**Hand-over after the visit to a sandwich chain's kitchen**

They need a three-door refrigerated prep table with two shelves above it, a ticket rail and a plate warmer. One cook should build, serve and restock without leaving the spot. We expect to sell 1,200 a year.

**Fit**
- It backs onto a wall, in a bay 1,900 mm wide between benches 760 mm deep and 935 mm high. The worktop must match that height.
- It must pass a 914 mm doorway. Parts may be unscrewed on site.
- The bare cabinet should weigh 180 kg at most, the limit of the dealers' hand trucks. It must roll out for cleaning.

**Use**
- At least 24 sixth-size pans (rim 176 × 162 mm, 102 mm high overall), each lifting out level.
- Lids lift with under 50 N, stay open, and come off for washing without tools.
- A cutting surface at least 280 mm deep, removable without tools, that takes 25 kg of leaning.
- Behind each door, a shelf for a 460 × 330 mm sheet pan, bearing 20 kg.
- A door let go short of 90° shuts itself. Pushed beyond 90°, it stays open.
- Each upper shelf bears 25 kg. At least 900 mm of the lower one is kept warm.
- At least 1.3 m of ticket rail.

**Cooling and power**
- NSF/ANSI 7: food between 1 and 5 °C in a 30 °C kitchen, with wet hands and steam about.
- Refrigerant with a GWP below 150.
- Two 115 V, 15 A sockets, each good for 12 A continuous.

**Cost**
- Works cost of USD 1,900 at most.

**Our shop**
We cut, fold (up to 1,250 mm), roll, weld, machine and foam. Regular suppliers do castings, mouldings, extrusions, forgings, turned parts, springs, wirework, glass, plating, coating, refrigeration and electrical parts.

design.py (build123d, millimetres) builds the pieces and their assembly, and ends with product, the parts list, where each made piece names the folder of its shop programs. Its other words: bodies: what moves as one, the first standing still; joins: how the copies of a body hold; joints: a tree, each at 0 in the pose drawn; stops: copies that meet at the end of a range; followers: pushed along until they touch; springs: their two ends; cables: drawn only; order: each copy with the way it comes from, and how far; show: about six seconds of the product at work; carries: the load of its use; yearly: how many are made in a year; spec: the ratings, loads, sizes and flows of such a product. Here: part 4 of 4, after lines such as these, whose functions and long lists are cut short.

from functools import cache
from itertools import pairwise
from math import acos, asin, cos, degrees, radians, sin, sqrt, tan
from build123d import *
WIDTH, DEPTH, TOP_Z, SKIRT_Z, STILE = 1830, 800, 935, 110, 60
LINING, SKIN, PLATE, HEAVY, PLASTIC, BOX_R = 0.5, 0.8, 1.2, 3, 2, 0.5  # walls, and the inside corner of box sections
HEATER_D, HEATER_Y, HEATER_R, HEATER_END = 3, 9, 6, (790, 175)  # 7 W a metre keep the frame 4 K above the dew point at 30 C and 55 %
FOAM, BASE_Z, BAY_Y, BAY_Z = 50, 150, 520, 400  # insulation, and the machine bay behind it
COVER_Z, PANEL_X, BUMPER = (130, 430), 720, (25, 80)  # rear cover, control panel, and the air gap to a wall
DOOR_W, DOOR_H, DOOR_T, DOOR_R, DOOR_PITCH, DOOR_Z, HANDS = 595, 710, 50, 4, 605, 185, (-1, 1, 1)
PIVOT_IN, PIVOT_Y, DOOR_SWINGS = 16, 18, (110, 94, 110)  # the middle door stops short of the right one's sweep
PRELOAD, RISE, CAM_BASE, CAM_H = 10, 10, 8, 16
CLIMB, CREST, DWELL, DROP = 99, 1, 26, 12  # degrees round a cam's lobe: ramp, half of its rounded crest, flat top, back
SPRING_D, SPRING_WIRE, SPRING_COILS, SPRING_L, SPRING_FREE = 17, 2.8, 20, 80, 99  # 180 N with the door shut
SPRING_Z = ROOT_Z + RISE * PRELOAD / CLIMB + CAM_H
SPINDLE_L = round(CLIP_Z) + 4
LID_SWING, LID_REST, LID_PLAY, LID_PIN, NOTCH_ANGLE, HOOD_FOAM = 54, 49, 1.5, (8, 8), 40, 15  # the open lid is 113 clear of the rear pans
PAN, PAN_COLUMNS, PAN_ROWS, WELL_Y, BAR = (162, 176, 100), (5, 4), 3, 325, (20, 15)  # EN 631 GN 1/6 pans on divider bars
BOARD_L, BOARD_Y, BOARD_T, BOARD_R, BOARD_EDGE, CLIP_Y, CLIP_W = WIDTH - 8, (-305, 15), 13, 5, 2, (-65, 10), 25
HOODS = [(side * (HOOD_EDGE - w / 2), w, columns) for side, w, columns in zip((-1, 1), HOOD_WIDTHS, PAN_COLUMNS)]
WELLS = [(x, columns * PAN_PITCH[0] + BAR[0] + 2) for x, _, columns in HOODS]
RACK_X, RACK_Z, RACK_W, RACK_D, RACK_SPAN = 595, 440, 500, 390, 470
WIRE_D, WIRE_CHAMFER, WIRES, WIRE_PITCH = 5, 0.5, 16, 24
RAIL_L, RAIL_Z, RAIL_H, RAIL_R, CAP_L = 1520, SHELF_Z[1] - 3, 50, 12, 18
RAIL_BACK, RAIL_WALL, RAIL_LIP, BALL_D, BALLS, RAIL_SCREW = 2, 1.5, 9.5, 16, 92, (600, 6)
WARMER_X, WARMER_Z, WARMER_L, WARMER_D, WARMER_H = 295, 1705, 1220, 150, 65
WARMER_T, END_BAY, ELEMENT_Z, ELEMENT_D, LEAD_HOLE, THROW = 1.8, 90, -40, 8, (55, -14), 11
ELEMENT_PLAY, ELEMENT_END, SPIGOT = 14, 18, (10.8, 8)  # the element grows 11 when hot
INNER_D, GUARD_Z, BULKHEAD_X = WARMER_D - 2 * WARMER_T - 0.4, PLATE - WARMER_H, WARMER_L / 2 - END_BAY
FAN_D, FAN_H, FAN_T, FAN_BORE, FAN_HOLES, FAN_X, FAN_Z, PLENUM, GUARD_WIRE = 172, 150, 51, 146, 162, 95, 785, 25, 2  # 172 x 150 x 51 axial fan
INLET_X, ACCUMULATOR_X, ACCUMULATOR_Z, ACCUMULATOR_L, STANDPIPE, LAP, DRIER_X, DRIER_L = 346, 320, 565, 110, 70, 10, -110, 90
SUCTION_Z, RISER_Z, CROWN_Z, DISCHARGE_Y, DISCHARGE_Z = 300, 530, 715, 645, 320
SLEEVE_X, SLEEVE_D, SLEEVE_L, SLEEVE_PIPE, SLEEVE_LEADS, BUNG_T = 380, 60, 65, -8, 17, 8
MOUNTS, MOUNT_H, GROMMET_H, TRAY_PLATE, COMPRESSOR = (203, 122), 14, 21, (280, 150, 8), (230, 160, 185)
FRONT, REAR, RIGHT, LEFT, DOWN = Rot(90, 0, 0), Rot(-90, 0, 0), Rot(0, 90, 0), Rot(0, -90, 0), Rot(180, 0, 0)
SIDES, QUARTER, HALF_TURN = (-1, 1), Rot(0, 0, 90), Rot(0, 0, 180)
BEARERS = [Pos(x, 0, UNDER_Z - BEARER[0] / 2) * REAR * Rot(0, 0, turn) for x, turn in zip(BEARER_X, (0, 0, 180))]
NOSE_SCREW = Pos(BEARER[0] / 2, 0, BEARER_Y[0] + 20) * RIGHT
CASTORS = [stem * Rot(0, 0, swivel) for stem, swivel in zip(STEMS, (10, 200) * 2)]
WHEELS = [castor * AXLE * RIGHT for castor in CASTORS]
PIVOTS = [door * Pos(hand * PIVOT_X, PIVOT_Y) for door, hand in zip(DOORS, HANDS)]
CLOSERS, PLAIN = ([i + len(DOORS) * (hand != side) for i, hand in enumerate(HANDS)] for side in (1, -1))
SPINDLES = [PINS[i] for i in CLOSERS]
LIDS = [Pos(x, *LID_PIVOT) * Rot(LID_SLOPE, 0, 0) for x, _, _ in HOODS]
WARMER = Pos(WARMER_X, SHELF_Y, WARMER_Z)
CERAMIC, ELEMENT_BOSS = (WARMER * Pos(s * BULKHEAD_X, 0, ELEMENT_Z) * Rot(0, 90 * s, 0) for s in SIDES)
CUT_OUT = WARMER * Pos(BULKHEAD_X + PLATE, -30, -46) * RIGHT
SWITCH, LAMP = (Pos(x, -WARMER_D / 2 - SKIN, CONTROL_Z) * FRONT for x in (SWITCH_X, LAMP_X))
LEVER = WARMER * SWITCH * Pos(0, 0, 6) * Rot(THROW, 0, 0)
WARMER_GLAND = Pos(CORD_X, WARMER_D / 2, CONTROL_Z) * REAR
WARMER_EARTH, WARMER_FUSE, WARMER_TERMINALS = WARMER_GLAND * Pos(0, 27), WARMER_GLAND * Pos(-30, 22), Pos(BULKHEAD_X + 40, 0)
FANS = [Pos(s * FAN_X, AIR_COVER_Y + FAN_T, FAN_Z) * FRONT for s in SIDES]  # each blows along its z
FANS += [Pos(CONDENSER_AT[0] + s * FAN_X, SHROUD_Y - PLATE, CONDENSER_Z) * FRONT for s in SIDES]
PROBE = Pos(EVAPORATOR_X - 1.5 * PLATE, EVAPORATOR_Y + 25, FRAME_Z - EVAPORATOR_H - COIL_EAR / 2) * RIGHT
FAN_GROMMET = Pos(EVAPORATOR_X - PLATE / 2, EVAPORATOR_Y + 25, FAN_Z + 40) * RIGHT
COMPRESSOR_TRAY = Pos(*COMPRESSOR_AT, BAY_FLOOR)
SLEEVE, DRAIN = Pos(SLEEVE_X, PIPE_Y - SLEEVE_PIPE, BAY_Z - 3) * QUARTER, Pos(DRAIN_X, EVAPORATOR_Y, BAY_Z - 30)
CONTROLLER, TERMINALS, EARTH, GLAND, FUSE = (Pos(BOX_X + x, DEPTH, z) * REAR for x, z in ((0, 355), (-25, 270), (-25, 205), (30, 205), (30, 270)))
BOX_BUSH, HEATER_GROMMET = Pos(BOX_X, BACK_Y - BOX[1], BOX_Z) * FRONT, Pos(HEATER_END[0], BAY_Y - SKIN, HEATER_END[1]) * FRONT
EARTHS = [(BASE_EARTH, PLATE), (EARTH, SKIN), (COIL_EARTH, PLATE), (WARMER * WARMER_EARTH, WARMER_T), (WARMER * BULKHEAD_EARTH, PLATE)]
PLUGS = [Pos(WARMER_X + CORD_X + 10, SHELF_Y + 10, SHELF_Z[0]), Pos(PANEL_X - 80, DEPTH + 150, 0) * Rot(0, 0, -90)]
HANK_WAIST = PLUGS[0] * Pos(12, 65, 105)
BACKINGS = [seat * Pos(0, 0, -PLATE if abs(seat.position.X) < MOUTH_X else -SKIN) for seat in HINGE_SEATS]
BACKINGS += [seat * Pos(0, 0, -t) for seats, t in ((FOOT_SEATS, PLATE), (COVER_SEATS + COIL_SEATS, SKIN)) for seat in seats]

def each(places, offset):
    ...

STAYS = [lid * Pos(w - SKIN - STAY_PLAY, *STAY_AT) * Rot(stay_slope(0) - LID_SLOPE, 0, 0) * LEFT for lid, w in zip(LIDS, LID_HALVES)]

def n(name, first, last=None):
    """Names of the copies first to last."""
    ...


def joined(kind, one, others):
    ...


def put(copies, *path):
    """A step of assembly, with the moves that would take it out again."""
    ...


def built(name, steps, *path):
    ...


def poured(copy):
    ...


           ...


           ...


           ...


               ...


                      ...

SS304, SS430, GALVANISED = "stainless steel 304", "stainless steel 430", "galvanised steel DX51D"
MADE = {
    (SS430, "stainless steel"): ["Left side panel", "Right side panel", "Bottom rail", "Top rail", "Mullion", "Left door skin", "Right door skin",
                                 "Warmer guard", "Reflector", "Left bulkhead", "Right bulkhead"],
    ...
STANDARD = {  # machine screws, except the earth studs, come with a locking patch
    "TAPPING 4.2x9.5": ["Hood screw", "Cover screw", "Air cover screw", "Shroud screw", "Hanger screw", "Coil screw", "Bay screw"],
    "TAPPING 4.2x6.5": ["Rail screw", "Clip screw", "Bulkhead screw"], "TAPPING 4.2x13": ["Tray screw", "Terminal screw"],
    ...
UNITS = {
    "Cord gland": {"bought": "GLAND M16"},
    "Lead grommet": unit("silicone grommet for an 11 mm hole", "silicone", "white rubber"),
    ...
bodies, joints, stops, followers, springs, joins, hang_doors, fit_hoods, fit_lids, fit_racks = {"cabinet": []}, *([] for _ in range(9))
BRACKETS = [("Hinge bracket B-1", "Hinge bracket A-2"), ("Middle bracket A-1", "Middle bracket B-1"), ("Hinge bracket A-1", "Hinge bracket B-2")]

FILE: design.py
for i, (kind, pivot, hand, swing, brackets, seat) in enumerate(zip(
        ("Left door {}-1", "Right door {}-1", "Right door {}-2"), PIVOTS, HANDS, DOOR_SWINGS, BRACKETS, SPINDLES), 1):
    door, cam, skin, foam, across, on = f"door {i}", f"cam {i}", kind.format("skin"), kind.format("foam"), way(seat * RIGHT, 30), way(seat, SPINDLE_L)
    liner, pull, tube, spindle, cross_pin, fixed_cam, closer_cam, spring = (f"{piece}-{i}" for piece in (
        "Door liner", "Pull", "Hinge tube", "Spindle", "Cross pin", "Fixed cam", "Closer cam", "Closer spring"))
    level, upright, level_magnets, upright_magnets, *retainers = (
        n(f"{lie} {piece}", 2 * i - 1, 2 * i) for piece in ("gasket", "magnet", "retainer") for lie in ("Level", "Upright"))
    bushes, pins, channels = n("Door bush", CLOSERS[i - 1] + 1) + n("Door bush", PLAIN[i - 1] + 1), n("Stop pin", i) + n("Stop pin", i + 3), sum(retainers, [])
    bodies[door] = [skin, foam, liner, pull, tube, *pins, *bushes, *channels, *level, *upright, *level_magnets, *upright_magnets] + ["Badge-1"] * (i == 1)
    bodies[cam] = [closer_cam]
    joints += [{"name": door, "type": "hinge", "on": "cabinet", "moves": door, "at": at(pivot), "axis": z(hand), "range": [0, swing]},
               {"name": cam, "type": "slide", "on": door, "moves": cam, "at": at(pivot), "axis": way(seat), "range": [0, RISE * (1 - PRELOAD / CLIMB)]}]
    stops += [{"joint": door, "at": swing, "between": pair} for pair in zip(pins, brackets)]
    stops += [{"joint": door, "at": 0, "between": [level[0], "Top rail-1"]}]
    followers += [{"joint": cam, "between": [closer_cam, fixed_cam], "toward": -1}]
    springs += [{"copy": spring, "from": [cam, at(seat * Pos(z(SPRING_Z)))], "to": ["cabinet", at(seat * Pos(z(SPRING_Z + SPRING_L)))]}]
    joins += joined("weld", tube, [skin, *pins]) + joined("weld", skin, pins) + [[spindle, cross_pin, "press"]]
    joins += joined("glue", foam, [skin, liner, pull, *channels]) + [[skin, pull, "glue"]]  # the foam bonds by itself, with no glue
    joins += [[*pair, "snap"] for pair in zip(channels, level + upright)] + [[a, b, "weld"] for a in level for b in upright]
    hang_doors += built(door, [
        put(skin), put(tube, y(60)), put(pins[0], z(-50)), put(pins[1], z(50)), put(pull, y(-50)),
        put(retainers[0], y(30)), put(retainers[1], y(30)), put(liner, y(30)), poured(foam),
        *built(f"gasket {i}", [put(level), put(level_magnets, x(DOOR_W)), *[step for strip, magnet in zip(upright, upright_magnets)
                               for step in built(f"{strip} with magnet", [put(strip), put(magnet, z(DOOR_H))], y(30))]], y(30)),
        *built(f"closer {i}", [put(spindle), put(fixed_cam, on), put(cross_pin, across), put(closer_cam, on), put(spring, on),
                               put(f"Spring washer-{i}", way(seat, 20)), put(f"Spindle clip-{i}", across), put(bushes[0], way(seat, -40))], way(seat, -SPINDLE_L - 20)),
        put(bushes[1], way(seat, 40)), put(f"Top pin-{i}", way(seat, 40)), put(brackets[0], z(-20)), put(brackets[1], z(20)),
        *[put(f"{piece}-{i + k}", z(mm)) for piece in ("Pin washer", "Pin screw") for k, mm in ((0, -40), (3, 40))]], y(-350))

# Lids. The lower shelf stops them short of upright, so each is propped by a stay that drops behind a pin.
for i, (side, up, eye) in enumerate(zip(("Left", "Right"), LIDS, STAYS), 1):
    lid, prop, ends = f"lid {i}", f"stay {i}", [f"Left hood side-{i}", f"Right hood side-{i}"]
    hood, hood_lining, hood_foam, sheet, lining, foam = (f"{side} {piece}{part}-1" for piece in ("hood", "lid") for part in ("", " lining", " foam"))
    handle, plate, stay, clip = (f"{piece}-{i}" for piece in ("Lid handle", "Handle plate", "Lid stay", "Stay clip"))
    pivots, screws, pin, catch = n("Lid pin", 2 * i - 1, 2 * i), n("Handle screw", 2 * i - 1, 2 * i), f"Lid pin-{i + 4}", f"Stay catch-{i}"
    bodies[lid], bodies[prop] = [sheet, lining, foam, handle, plate, pin, clip, *pivots, *screws], [stay]
    joints += [{"name": lid, "type": "hinge", "on": "cabinet", "moves": lid, "at": at(up), "axis": x(-1), "range": [0, LID_SWING], "holds_by": [stay, catch]},
               {"name": prop, "type": "hinge", "on": lid, "moves": prop, "at": at(eye), "axis": x(1), "range": [0, 110]}]
    stops += [{"joint": lid, "at": 0, "between": [sheet, "Worktop-1"]}, {"joint": lid, "at": LID_SWING, "between": [sheet, "Lower shelf-1"]}]
    followers += [{"joint": prop, "between": [stay, "Worktop-1", catch], "toward": 1}]
    joins += joined("weld", hood, ends) + [[sheet, lining, "weld"], [clip, pin, "clamp"]]
    joins += joined("weld", sheet, [pin, *pivots]) + [[ends[1], catch, "weld"]]  # stud welded
    joins += joined("glue", hood_foam, [hood, hood_lining]) + joined("glue", foam, [sheet, lining])
    fit_hoods += built(f"hood {i}", [put(hood), put(ends[0], x(-30)), put(ends[1], x(30)), put(catch, x(-30)), put(hood_lining, z(-200)),
                                     put(f"Hood rivet-{2 * i - 1}", x(-20)), put(f"Hood rivet-{2 * i}", x(20)), poured(hood_foam)], z(900))
    fit_lids += built(lid, [put(sheet), put(pivots[0], x(-30)), put(pivots[1], x(30)), put(handle, way(up, 30)), put(plate, way(up, -80)), put(screws, way(up, -80)),
                            put(lining, way(up, -30)), put(pin, x(-30)), poured(foam), put(stay, x(-30)), put(clip, x(-30))], way(Rot(90 - NOTCH_ANGLE, 0, 0), 900))
    fit_lids[-1]["turn"] = {"at": at(up), "axis": x(-1), "angle": LID_REST}

# Wire shelves hook into their slots, and the overshelves are set by their screws; neither height is given a joint
for i in (1, 2, 3):
    arms, wires = n("Shelf arm", 2 * i - 1, 2 * i), n("Shelf wire", WIRES * (i - 1) + 1, WIRES * i)
    joins += [[arm, wire, "weld"] for arm in arms for wire in wires] + [[f"Shelf arm-{k}", f"Upright-{k}", "rests"] for k in (2 * i - 1, 2 * i)]
    fit_racks += built(f"wire shelf {i}", [put(arms), put(wires, x(RACK_W))], z(5.5), y(-800))

# Fans, castors and the warmer's switch. The castors' brake pedals are drawn fixed
for i, (fan, castor, wheel) in enumerate(zip(FANS, CASTORS, WHEELS), 1):
    for name, on, piece, place in ((f"fan {i}", "cabinet", "Fan rotor", fan), (f"swivel {i}", "cabinet", "Castor fork", castor),
                                   (f"wheel {i}", f"swivel {i}", "Castor wheel", wheel)):
        bodies[name] = n(piece, i)
        joints += [{"name": name, "type": "hinge", "on": on, "moves": name, "at": at(place), "axis": way(place)}]
bodies["switch"] = ["Switch lever-1"]
joints += [{"name": "switch", "type": "hinge", "on": "cabinet", "moves": "switch", "at": at(LEVER), "axis": x(-1), "range": [0, 2 * THROW],
            "holds_by": ["Switch body-1", "Switch lever-1"]}]

PANELS, RAILS, BACKS = ["Left side panel-1", "Right side panel-1"], ["Bottom rail-1", "Top rail-1"], ["Left back-1", "Right back-1"]
LINERS, STRIPS = ["Left liner-1", "Right liner-1"], n("Long breaker strip", 1, 2) + n("Short breaker strip", 1, 2)
COLLARS, BULKHEADS = n("Left well collar", 1, 2) + n("Right well collar", 1, 2), ["Left bulkhead-1", "Right bulkhead-1"]
BAFFLES, ARMS = ["Left well baffle-1", "Right well baffle-1"], n("Nose arm", 1, 3)
CIRCUIT = ["Compressor-1", "Discharge line-1", "Condenser coil-1", "Drier-1", "Capillary-1", "Capillary bush-1",
           "Evaporator coil-1", "Accumulator-1", "Suction bend-1", "Suction line-1", "Compressor-1"]
BAR_COUNT, PAN_COUNT = sum(c + 1 for _, _, c in HOODS), sum(c for _, _, c in HOODS) * PAN_ROWS
joins += [
    # Spot welds in the laps, TIG at the butts. The beads that fill the front frame's corners, ground flush for the gaskets, are not drawn
    *[[panel, other, "weld"] for panel, back in zip(PANELS, BACKS) for other in ("Base-1", "Worktop-1", back, *RAILS)], [*BACKS, "weld"],
    *joined("weld", "Base-1", [*n("Castor beam", 1, 2), *BACKS, RAILS[0]]), *[[rail, m, "weld"] for rail in RAILS for m in n("Mullion", 1, 2)],
    *joined("weld", "Castor beam-1", n("Castor pad", 1, 2)), *joined("weld", "Castor beam-2", n("Castor pad", 3, 4)),
    *joined("weld", LINERS[0], [LINERS[1], "Liner end-1", "Duct wing-1", *COLLARS[:2], *n("Upright", 1, 3)]),
    *joined("weld", LINERS[1], ["Liner end-2", "Duct wing-2", *COLLARS[2:], *n("Upright", 4, 6)]), ["Air cover-1", "Air duct-1", "weld"],
    *joined("weld", "Worktop-1", [RAILS[1], *COLLARS, *n("Bearer", 1, 3), *n("Board peg", 3, 4)]), *joined("weld", RAILS[1], n("Bearer", 1, 3)),
    [PANELS[0], "Bearer-1", "weld"], [PANELS[1], "Bearer-3", "weld"],
    *joined("weld", "Nose plate-1", ["Nose bar-1", *n("Board peg", 1, 2)]), *joined("weld", "Nose bar-1", ARMS),
    *[[f"Post-{i}", f"Post foot-{i}", "weld"] for i in range(1, 5)],
    *joined("weld", "Lower shelf-1", n("Shelf end", 1, 2) + n("Socket", 1, 4)),
    *joined("weld", "Upper shelf-1", n("Shelf end", 3, 4) + n("Socket", 5, 8) + n("Hanger stud", 1, 4)),
    *joined("weld", "Warmer guard-1", ["Reflector-1", BULKHEADS[1]]),
    # The foam bonds by itself to all that it touches, with no glue
    *joined("glue", "Cabinet foam-1", [*PANELS, *BACKS, *LINERS, *STRIPS, "Base-1", "Worktop-1", "Pipe sleeve-1", "Drain tube-1",
                                       *n("Backing plate", 1, len(BACKINGS)), *n("Bearer", 1, 3)]),
    # Glued
    *[[f"Mullion back-{i}", f"{other}-{i}", "glue"] for i in (1, 2) for other in ("Mullion", "Mullion foam")],
    ["Badge-1", "Left door skin-1", "glue"], ["Thermometer-1", "Liner end-1", "glue"],
    *joined("glue", "Drain tube-1", ["Drain trough-1", "Drain trap-1"]), *joined("glue", "Pipe sleeve-1", n("Sleeve bung", 1, 4)),
    ["Lagging-1", "Suction bend-1", "glue"], *joined("glue", "Frame heater-1", [*RAILS, *n("Mullion", 1, 2)]),  # under foil tape, which is left out
    # The circuit's joints are brazed; only the capillary's run along the suction line is soft soldered
    *[[a, b, "solder"] for a, b in pairwise(CIRCUIT)], ["Capillary-1", "Suction line-1", "solder"],
    # Pushed in
    ["Controller-1", "Control panel-1", "snap"], ["Pilot lamp-1", "Warmer housing-1", "snap"], ["Probe-1", "Lead grommet-3", "press"],
    *[[*pair, "snap"] for pair in zip(n("Lead grommet", 1, 5), BULKHEADS + ["Evaporator coil-1", "Evaporator frame-1", BACKS[1]])],
    ["Hole plug-1", "Warmer guard-1", "snap"], ["Snap bush-1", "Electrical box-1", "snap"],
    ["Bush clip-1", "Ceramic bush-1", "clamp"],
    # Tied to the bay's ceiling, so that it does not hang on its joints
    ["Capillary tie-1", "Capillary-1", "tie"],
    # Lying loose
    *joined("rests", "Worktop-1", ["Cutting board-1", *BAFFLES, *n("Divider bar", 1, BAR_COUNT)]), ["Cutting board-1", "Nose plate-1", "rests"],
    ["Evaporation tray-1", "Base-1", "rests"], ["Plug-1", "Lower shelf-1", "rests"], ["Blanket-1", "Reflector-1", "rests"],
    *[[f"Pan-{k + 1}", f"Divider bar-{k // PAN_ROWS + (k // PAN_ROWS >= HOODS[0][2]) + side}", "rests"] for k in range(PAN_COUNT) for side in (1, 2)],
]


def earth_stud(i, *path):
    """The screw goes in from one side, washer and nut from the other."""
    place = EARTHS[i - 1][0]
    return [put(f"Earth screw-{i}", way(place, 30), *path), *[put(f"Earth {piece}-{i}", way(place, -30), *path) for piece in ("washer", "nut")]]


def bulkhead(i, *more):
    s = SIDES[i - 1]
    return built(f"bulkhead {i}", [put(BULKHEADS[i - 1]), put(f"Lead grommet-{i}", x(20 * s)), *more], x(s * (2 * ELEMENT_PLAY + ELEMENT_END + 1)), z(80))


THROUGH_WELL, IN_BAY = (y(-300), x(WELLS[0][0]), z(600)), y(400)
order = [
    # Shell, liner and foam. Screws hold the backing plates until the foam has set, and are left out here
    put("Base-1"), *earth_stud(1), *built("castor beams", [put(n("Castor beam", 1, 2)), put(n("Castor pad", 1, 4), z(40))], z(-50)),
    put(PANELS[0], x(-100)), put(PANELS[1], x(100)), put(RAILS, y(-50)), put(n("Mullion", 1, 2), y(-50)),
    {"put": ["Frame heater-1"], "in_place": "threaded"},
    put(BACKS[0], z(800)), put(BACKS[1], z(800)), put("Lead grommet-5", IN_BAY), put(n("Backing plate", 1, 12), y(100), z(800)), put(n("Backing plate", 17, 20), z(600)),
    *built("liner", [
        put(LINERS[0]), put(LINERS[1], x(50)), put("Liner end-1", x(-50)), put("Liner end-2", x(50)), put(n("Upright", 1, 6), y(-500)),
        put("Duct wing-1", y(-800)), put("Duct wing-2", y(-800)), put(COLLARS[::2], z(50)), put(COLLARS[1::2], z(50)), put(STRIPS[:2], y(-50)), put(STRIPS[2:], y(-50))], z(800)),
    put(n("Backing plate", 21, 22), z(200)), put(n("Bearer", 1, 3), z(50)),
    *built("mullion backs", [put(n("Mullion back", 1, 2)), put(n("Mullion foam", 1, 2), z(700))], y(50), x(100), y(-200)),
    put(["Pipe sleeve-1", "Drain tube-1"], z(-100), IN_BAY),
    *built("worktop", [put("Worktop-1"), put(n("Backing plate", 13, 16), z(-50)), put(n("Board peg", 3, 4), z(20))], z(260)),
    poured("Cabinet foam-1"), *[put([f"Castor {part}-{i}" for part in ("stem", "fork", "wheel")], z(-50)) for i in range(1, 5)],
    # Refrigeration. The lagging, the bungs and the plastic trough go in once the lines are brazed.
    *built("evaporator", [put("Evaporator frame-1"), *earth_stud(3, y(-120)), put("Evaporator coil-1", z(-50)), put(n("Coil screw", 1, 2), x(-30)),
                          put(n("Coil screw", 3, 4), x(30)), put(n("Lead grommet", 3, 4), x(30)), put("Probe-1", x(40)),
                          put("Capillary bush-1", x(30)), put("Accumulator-1", z(STANDPIPE + 10))], *THROUGH_WELL),
    put(n("Panel screw", 1, 4), y(-1100)), put("Drain trap-1", z(-LAP - 2), IN_BAY), put("Tray clip-2", IN_BAY), put("Bay screw-2", z(80), IN_BAY),
    put(["Evaporation tray-1", "Discharge line-1"], IN_BAY), put("Tray clip-1", IN_BAY), put("Bay screw-1", z(80), IN_BAY),
    *built("heat exchanger", [put("Suction line-1"), put("Capillary-1", x(-50))], x(19), z(BAY_Z - RISER_Z - 6), IN_BAY),
    put("Suction bend-1", z(LAP + 2), y(-300), z(600)),
    *built("condenser", [put("Condenser frame-1"), *[put([f"Fan frame-{i}", f"Fan rotor-{i}"], y(-60)) for i in (3, 4)], put(n("Fan screw", 9, 12), y(150)),
                         put(n("Fan guard", 3, 4), y(-20)), put(n("Fan screw", 5, 8), y(-30)), put("Condenser coil-1", y(150)),
                         put(n("Coil screw", 5, 6), x(-30)), put(n("Coil screw", 7, 8), x(30)), put("Drier-1", x(30))], x(-2 * LAP - 2), IN_BAY),
    *built("compressor", [put("Compressor-1"), put(n("Grommet", 1, 4), z(-30)), put("Compressor tray-1", z(-30)),
                          *[put(n(f"Compressor {piece}", k) + n(f"Compressor {piece}", k + 2), z(35), y(60 * s))
                            for piece in ("washer", "screw") for k, s in zip((1, 2), SIDES)]], x(LAP + 2), IN_BAY),
    *[put(f"Shroud screw-{k}", z(20), x(75 * s), IN_BAY) for k, s in zip((1, 2), SIDES)], put(n("Tray screw", 1, 2), z(15), IN_BAY),
    {"put": ["Capillary tie-1"], "in_place": "tied"}, put("Bay screw-3", z(-80), IN_BAY), {"put": ["Lagging-1"], "in_place": "opened"},
    *[step for k, s in zip((1, 2), SIDES) for step in (put(f"Sleeve bung-{k}", z(-12), x(30 * s), IN_BAY), put(f"Sleeve bung-{k + 2}", z(30), x(16 * s), y(-1100)))],
    put("Drain trough-1", z(3), *THROUGH_WELL),
    *built("air cover", [put("Air cover-1"), *[put([f"Fan frame-{i}", f"Fan rotor-{i}"], y(120)) for i in (1, 2)],
                         put(n("Fan guard", 1, 2), y(-20)), put(n("Fan screw", 1, 4), y(-30)), put("Air duct-1", y(-50))], *THROUGH_WELL),
    *[put(n("Air cover screw", k, k + 1), y(-300), x(-100 * s), y(-800)) for k, s in zip((1, 3), SIDES)],
    *built("control panel", [put("Control panel-1"), put(["Controller-1", "Cord gland-1", "Fuse holder-1"], y(80)), *earth_stud(2),
                             put(["Gland nut-1", "Panel nut-1", "Terminal block-1"], y(-80)), put("Terminal screw-1", y(30)),
                             put("Electrical box-1", y(-100)), put("Snap bush-1", y(-30)), put(n("Cover screw", 6, 7), y(30))], y(150)),
    put("Rear cover-1", y(50)), put(n("Cover screw", 1, 5) + n("Panel screw", 5, 10) + n("Bumper", 1, 2), y(30)), put("Plug-2", y(50)),
    # Doors and top
    put("Thermometer-1", x(100), y(-400)), *fit_racks, *hang_doors, put(n("Bracket screw", 1, 24), y(-350)), put("Badge-1", y(-300)),
    *built("nose", [put("Nose plate-1"), put("Nose bar-1", z(-50)), put(ARMS, z(-50)), put(n("Board peg", 1, 2), z(20))], y(-300)),
    *[put(f"Nose screw-{i}", way(p * NOSE_SCREW, 15), y(-100), z(-15), y(-200)) for i, p in enumerate(BEARERS, 1)],
    put(BAFFLES, z(150)), put(n("Divider bar", 1, BAR_COUNT), z(30)), put(n("Pan", 1, PAN_COUNT), z(120)),
    put("Left board clip-1", x(-50)), put("Right board clip-1", x(50)), put(n("Clip screw", 1, 2), x(-30)), put(n("Clip screw", 3, 4), x(30)),

    put("Cutting board-1", (0, -85, 1.3), z(20), y(-300)) | {"turn": {"at": (0, BOARD_Y[1], TOP_Z), "axis": x(-1), "angle": 0.8}},
    *built("posts", [put(n("Post", 1, 4)), put(n("Post foot", 1, 4), z(-300))], z(450)), put(n("Bracket screw", 25, 32), z(900)),
    *fit_hoods, put(n("Hood screw", 1, 8), z(900)), *fit_lids,
    # Overshelf, ticket rail and warmer
    *built("lower shelf", [put("Lower shelf-1"), put("Shelf end-1", x(-30)), put("Shelf end-2", x(30)),
                           put(n("Socket", 1, 4)[::2], y(5), z(-50)), put(n("Socket", 1, 4)[1::2], y(-5), z(-50)),
                           put(n("Set screw", 1, 2), x(20), z(-50)), put(n("Set screw", 3, 4), x(-20), z(-50))], z(500)),
    *built("upper shelf", [put("Upper shelf-1"), put("Shelf end-3", x(-30)), put("Shelf end-4", x(30)), put(n("Hanger stud", 1, 4), z(-50)),
                           put(n("Socket", 5, 8)[::2], y(5), z(-50)), put(n("Socket", 5, 8)[1::2], y(-5), z(-50)),
                           put(n("Set screw", 5, 6), x(20), z(-50)), put(n("Set screw", 7, 8), x(-20), z(-50))], z(60)),
    *built("ticket rail", [put("Ticket rail-1"), put(n("Rail ball", 1, BALLS), x(RAIL_L + 20)),
                           put("Left rail cap-1", x(-30)), put("Right rail cap-1", x(30)), put(n("Cap screw", 1, 2), y(-20))], y(-50)),
    put(n("Rail screw", 1, 3), y(30), z(-80), y(-700)),
    *built("warmer", [
        put("Warmer housing-1"), put("Fascia-1", y(-20)), put(["Switch body-1", "Switch lever-1"], y(40), z(-80)), put("Panel nut-3", y(-40)),
        put(["Cord gland-2", "Fuse holder-2"], y(60)), put(["Gland nut-2", "Panel nut-2"], y(-45), z(-80)), *earth_stud(4, z(-80)),
        put("Terminal block-2", z(-80)), put("Terminal screw-2", z(30)),
        *built("heater", [put("Warmer guard-1"), put("Reflector-1", z(80)), *bulkhead(2, *earth_stud(5), put("Thermal cut-out-1", x(30)), put("Cut-out nut-1", x(-30))),
                          put("Element-1", x(-WARMER_L)), put("Element washer-1", x(30)), put("Element nut-1", x(30)),
                          *bulkhead(1, put("Ceramic bush-1", x(40)), put("Bush clip-1", x(-20))),
                          put(n("Bulkhead screw", 1, 2), z(-30)), put("Hole plug-1", x(-20)), put("Blanket-1", z(80))], z(-80)),
        put("Pilot lamp-1", y(-40)), put(n("Hanger", 1, 2), z(30)), put(n("Hanger screw", 1, 4), z(80))], z(-60), x(-100), y(-800)),
    put(n("Hanger nut", 1, 4), z(-150), x(-100), y(-1000)), put("Plug-1", z(20), x(-100), y(-900)), {"put": ["Cord tie-1"], "in_place": "tied"},
]


def cable(d, colour, *points):
    points = [p.position if isinstance(p, Location) else Vector(p) for p in points]
    legs = [(b - a).normalized() for a, b in pairwise(points)]
    headings = [u + v for u, v in zip(legs[:1] + legs, legs + legs[-1:])]
    return {"d": d, "finish": colour + " rubber", "through": [["cabinet", tuple(p), tuple(h.normalized())] for p, h in zip(points, headings)]}


def run(a, b, *between):
    """Points from one terminal to another; a wire leaves each along its z."""
    return [a, a * Pos(z(12)), *between, b * Pos(z(12)), b]


def fuse_ends(holder):
    return holder * Pos(z(-38)) * DOWN, holder * Pos(0, -5, -25) * FRONT


# Live goes through the fuse to the controller, whose relay feeds the compressor and its fans; inside fans and frame heater run all the time
# Both cords are drawn shorter than their 2.4 m, and the leads without their lugs and ties
LIVE, NEUTRAL, RELAY, SENSOR = (CONTROLLER * Pos(u, 0, -60) * DOWN for u in (24, 8, -8, -24))
LINE, COMMON = (TERMINALS * Pos(u, 0, -SKIN - 18) * DOWN for u in (10, -10))
CORD_END, FUSED, STUDS = GLAND * Pos(z(-8)) * DOWN, fuse_ends(FUSE), [p * Pos(z(-10)) * DOWN for p, _ in EARTHS]
MOTOR = [COMPRESSOR_TRAY * Pos(COMPRESSOR[0] / 2 + 35, u, 110) * RIGHT for u in (-15, 0, 15)]
FAN_LEADS = [[fan * Rot(0, 0, 45) * Pos(FAN_D / 2, 0, v) * RIGHT for v in (20, 30, 40)] for fan in FANS]
OUT_OF_BOX = [BOX_BUSH * Pos(z(v)) for v in (-22, -10, 4, 20)]
UP_SLEEVE = [(770, 670, 330), (715, 700, 378), (620, 750, 380), (440, 750, 375), (SLEEVE_X + 15, 730, 370),
             *[SLEEVE * Pos(SLEEVE_LEADS, 0, up) for up in (-14, -2, 10, SLEEVE_L - 10, SLEEVE_L + 2, SLEEVE_L + 14)]]
UP_DUCT = [*UP_SLEEVE, (SLEEVE_X, 728, 520), (350, 728, 740)]
ALONG_WALL = [(735, 610, 300), (700, 565, 335), *[(u, BAY_Y + 25, 345) for u in (660, 630, 600, -90, -120, -150)], (-200, 580, 340)]
TO_FRAME = [(800, 600, 220), *[HEATER_GROMMET * Pos(z(v)) for v in (-25, -5, 5, 25)], (HEATER_END[0], 60, HEATER_END[1] - 12)]
cables = [
    cable(8, "black", *run(PLUGS[1] * Pos(0, 35, 12) * REAR, GLAND * Pos(z(25)), (PANEL_X + 170, DEPTH + 130, 20), GLAND * Pos(0, 40, 90))),
    cable(8, "black", GLAND * Pos(z(25)), CORD_END),
    cable(2.8, "black", *run(CORD_END, FUSED[0], GLAND * Pos(0, -30, -55))), cable(2.8, "black", *run(FUSED[1], LINE)),
    cable(2.8, "black", *run(LINE, LIVE, CONTROLLER * Pos(24, 40, -75))), cable(2.8, "red", *run(RELAY, MOTOR[0], *OUT_OF_BOX)),
    cable(2.8, "white", *run(CORD_END, COMMON)), cable(2.8, "white", *run(COMMON, NEUTRAL, CONTROLLER * Pos(8, 40, -75))),
    cable(2.8, "white", *run(COMMON, MOTOR[1], *OUT_OF_BOX)), cable(3, "grey", *run(SENSOR, PROBE * Pos(z(15)), *OUT_OF_BOX, *UP_SLEEVE, (360, 724, 492))),
    # Earth goes to the cabinet first, and from there to the panel, the compressor, the liner's coil frame and the fans
    cable(2.8, "green", *run(CORD_END, STUDS[0], *OUT_OF_BOX)), cable(2.8, "green", *run(STUDS[1], STUDS[0], *OUT_OF_BOX)),
    cable(2.8, "green", *run(STUDS[0], MOTOR[2])), cable(2.8, "green", *run(STUDS[0], STUDS[2], *UP_DUCT)),
    *[cable(2, colour, *run(supply, Pos(HEATER_END[0] + u, HEATER_Y, HEATER_END[1]) * DOWN, *OUT_OF_BOX, *TO_FRAME))
      for colour, supply, u in (("black", LINE, -2), ("white", COMMON, 2))],
]
for colour, supply, motor, *leads in zip(("black", "white", "green"), (LINE, COMMON, STUDS[2]), MOTOR, *FAN_LEADS):
    route = ([] if colour == "green" else OUT_OF_BOX + UP_DUCT) + [FAN_GROMMET * Pos(z(v)) for v in (25, 5, -5, -20)]
    cables += [cable(2, colour, *run(supply, leads[1], *route, (178, 708, 850))),
               cable(2, colour, *run(leads[1], leads[0], (155, 715, 862), (-15, 715, 858))),
               cable(2, colour, *run(motor, leads[3], *ALONG_WALL)), cable(2, colour, *run(leads[3], leads[2], (-270, 645, 346), (-420, 645, 346)))]

# The warmer's cord hangs in a hank. Inside, silicone leads take live through fuse, switch and cut-out to the element.
COILED = [(-14, 45), (-4, 0), (-20, -45), (0, -75), (20, -45), (4, 0), (14, 45), (0, 70)]
HANK = [HANK_WAIST * Pos(y(10 - 10 * k)) * Rot(0, -4 - 4 * k, 0) * Pos(u, 0, v) for k in range(3) for u, v in COILED]
WARMER_CORD, SWITCH_BACK = WARMER * WARMER_GLAND * Pos(z(-8)) * DOWN, WARMER * SWITCH * Pos(z(-SKIN - WARMER_T - 24)) * DOWN
WARMER_FUSED, WARMER_COMMON = fuse_ends(WARMER * WARMER_FUSE), WARMER * WARMER_TERMINALS * Pos(10, 0, -WARMER_T - 18) * DOWN
ELEMENT_ENDS, CUT_OUT_TABS = each([CERAMIC, ELEMENT_BOSS], Pos(z(ELEMENT_END))), [CUT_OUT * Pos(0, 4 * s, 13) for s in SIDES]
LAMP_LEADS = [WARMER * LAMP * Pos(3 * s, 0, -28) * DOWN for s in SIDES]
OVER_REFLECTOR = [WARMER * Pos(s * BULKHEAD_X + d, *LEAD_HOLE) for s in (1, -1) for d in (15, 4, -4, -15)]
OVER_REFLECTOR[4:4] = [WARMER * Pos(s * (BULKHEAD_X - d), LEAD_HOLE[0], -24) for s, d in ((1, 60), (1, 90), (-1, 90), (-1, 60))]  # it lies on the blanket
cables += [
    cable(8, "black", *run(WARMER * WARMER_GLAND * Pos(z(25)), PLUGS[0] * Pos(0, 35, 12) * REAR,
                           WARMER * WARMER_GLAND * Pos(0, 50, 42), HANK[0] * Pos(0, 10, 50), *HANK[:-5])),
    cable(8, "black", WARMER * WARMER_GLAND * Pos(z(25)), WARMER_CORD),
    cable(2.8, "green", *run(WARMER_CORD, STUDS[3])), cable(2.8, "green", *run(STUDS[3], STUDS[4], WARMER * Pos(BULKHEAD_X + 30, -20, -28))),
    cable(2.8, "black", *run(WARMER_CORD, WARMER_FUSED[0])), cable(2.8, "black", *run(WARMER_FUSED[1], SWITCH_BACK * Pos(y(8)))),
    cable(2.8, "red", *run(SWITCH_BACK * Pos(y(-8)), CUT_OUT_TABS[0])), cable(2.8, "red", *run(CUT_OUT_TABS[1], ELEMENT_ENDS[1])),
    cable(2, "red", *run(SWITCH_BACK * Pos(y(-8)), LAMP_LEADS[0])),
    cable(2.8, "white", *run(WARMER_CORD, WARMER_COMMON)), cable(2, "white", *run(WARMER_COMMON, LAMP_LEADS[1])),
    cable(2.8, "white", *run(WARMER_COMMON, ELEMENT_ENDS[0], WARMER * Pos(BULKHEAD_X + 35, 30, -25), *OVER_REFLECTOR)),
]

product = {
    "name": "Three-door refrigerated prep table with overshelf and warmer",
    "yearly": 1200,
    "pieces": {name: {"folder": name.lower().replace(" ", "_"), "material": material, "finish": finish}
               for (material, finish), names in MADE.items() for name in names}
    | {name: {"bought": size, "material": SS304, "finish": "stainless steel"} for size, names in STANDARD.items() for name in names} | UNITS,
    "bodies": bodies, "joins": joins, "joints": joints, "stops": stops, "followers": followers, "springs": springs, "cables": cables, "order": order,
    "carries": [{"on": ["Lower shelf-1"], "newtons": 300}, {"on": ["Upper shelf-1"], "newtons": 300}, {"on": ["Cutting board-1"], "newtons": 300},
                *[{"on": n("Shelf wire", WIRES * i + 1, WIRES * (i + 1)), "newtons": 250} for i in range(3)]],
    # The watts are the sum of two cords, 620 for the cabinet and 850 for the warmer
    "spec": {"size": [WIDTH, None, None], "volts": 115, "watts": 1470, "hot": {"Element-1": 650, "Frame heater-1": 50},
             "loads": [{"in": "Condenser coil-1", "bar": 25}]},
    "show": [{"move": {f"door {i}": 90 for i in (1, 2, 3)}, "seconds": 1.5}, {"move": {"lid 1": LID_SWING, "lid 2": LID_SWING}, "seconds": 1.2},
             {"move": {"lid 1": LID_REST, "lid 2": LID_REST, "switch": 2 * THROW}, "seconds": 0.3},
             {"light": True, "move": {f"fan {i}": 720 for i in range(1, 5)}, "steady": True, "seconds": 0.8},
             {"move": {"door 1": 0, "door 2": 0, "door 3": 0}, "seconds": 1.2}, {"move": {"lid 1": 0, "lid 2": 0}, "seconds": 1}],
}
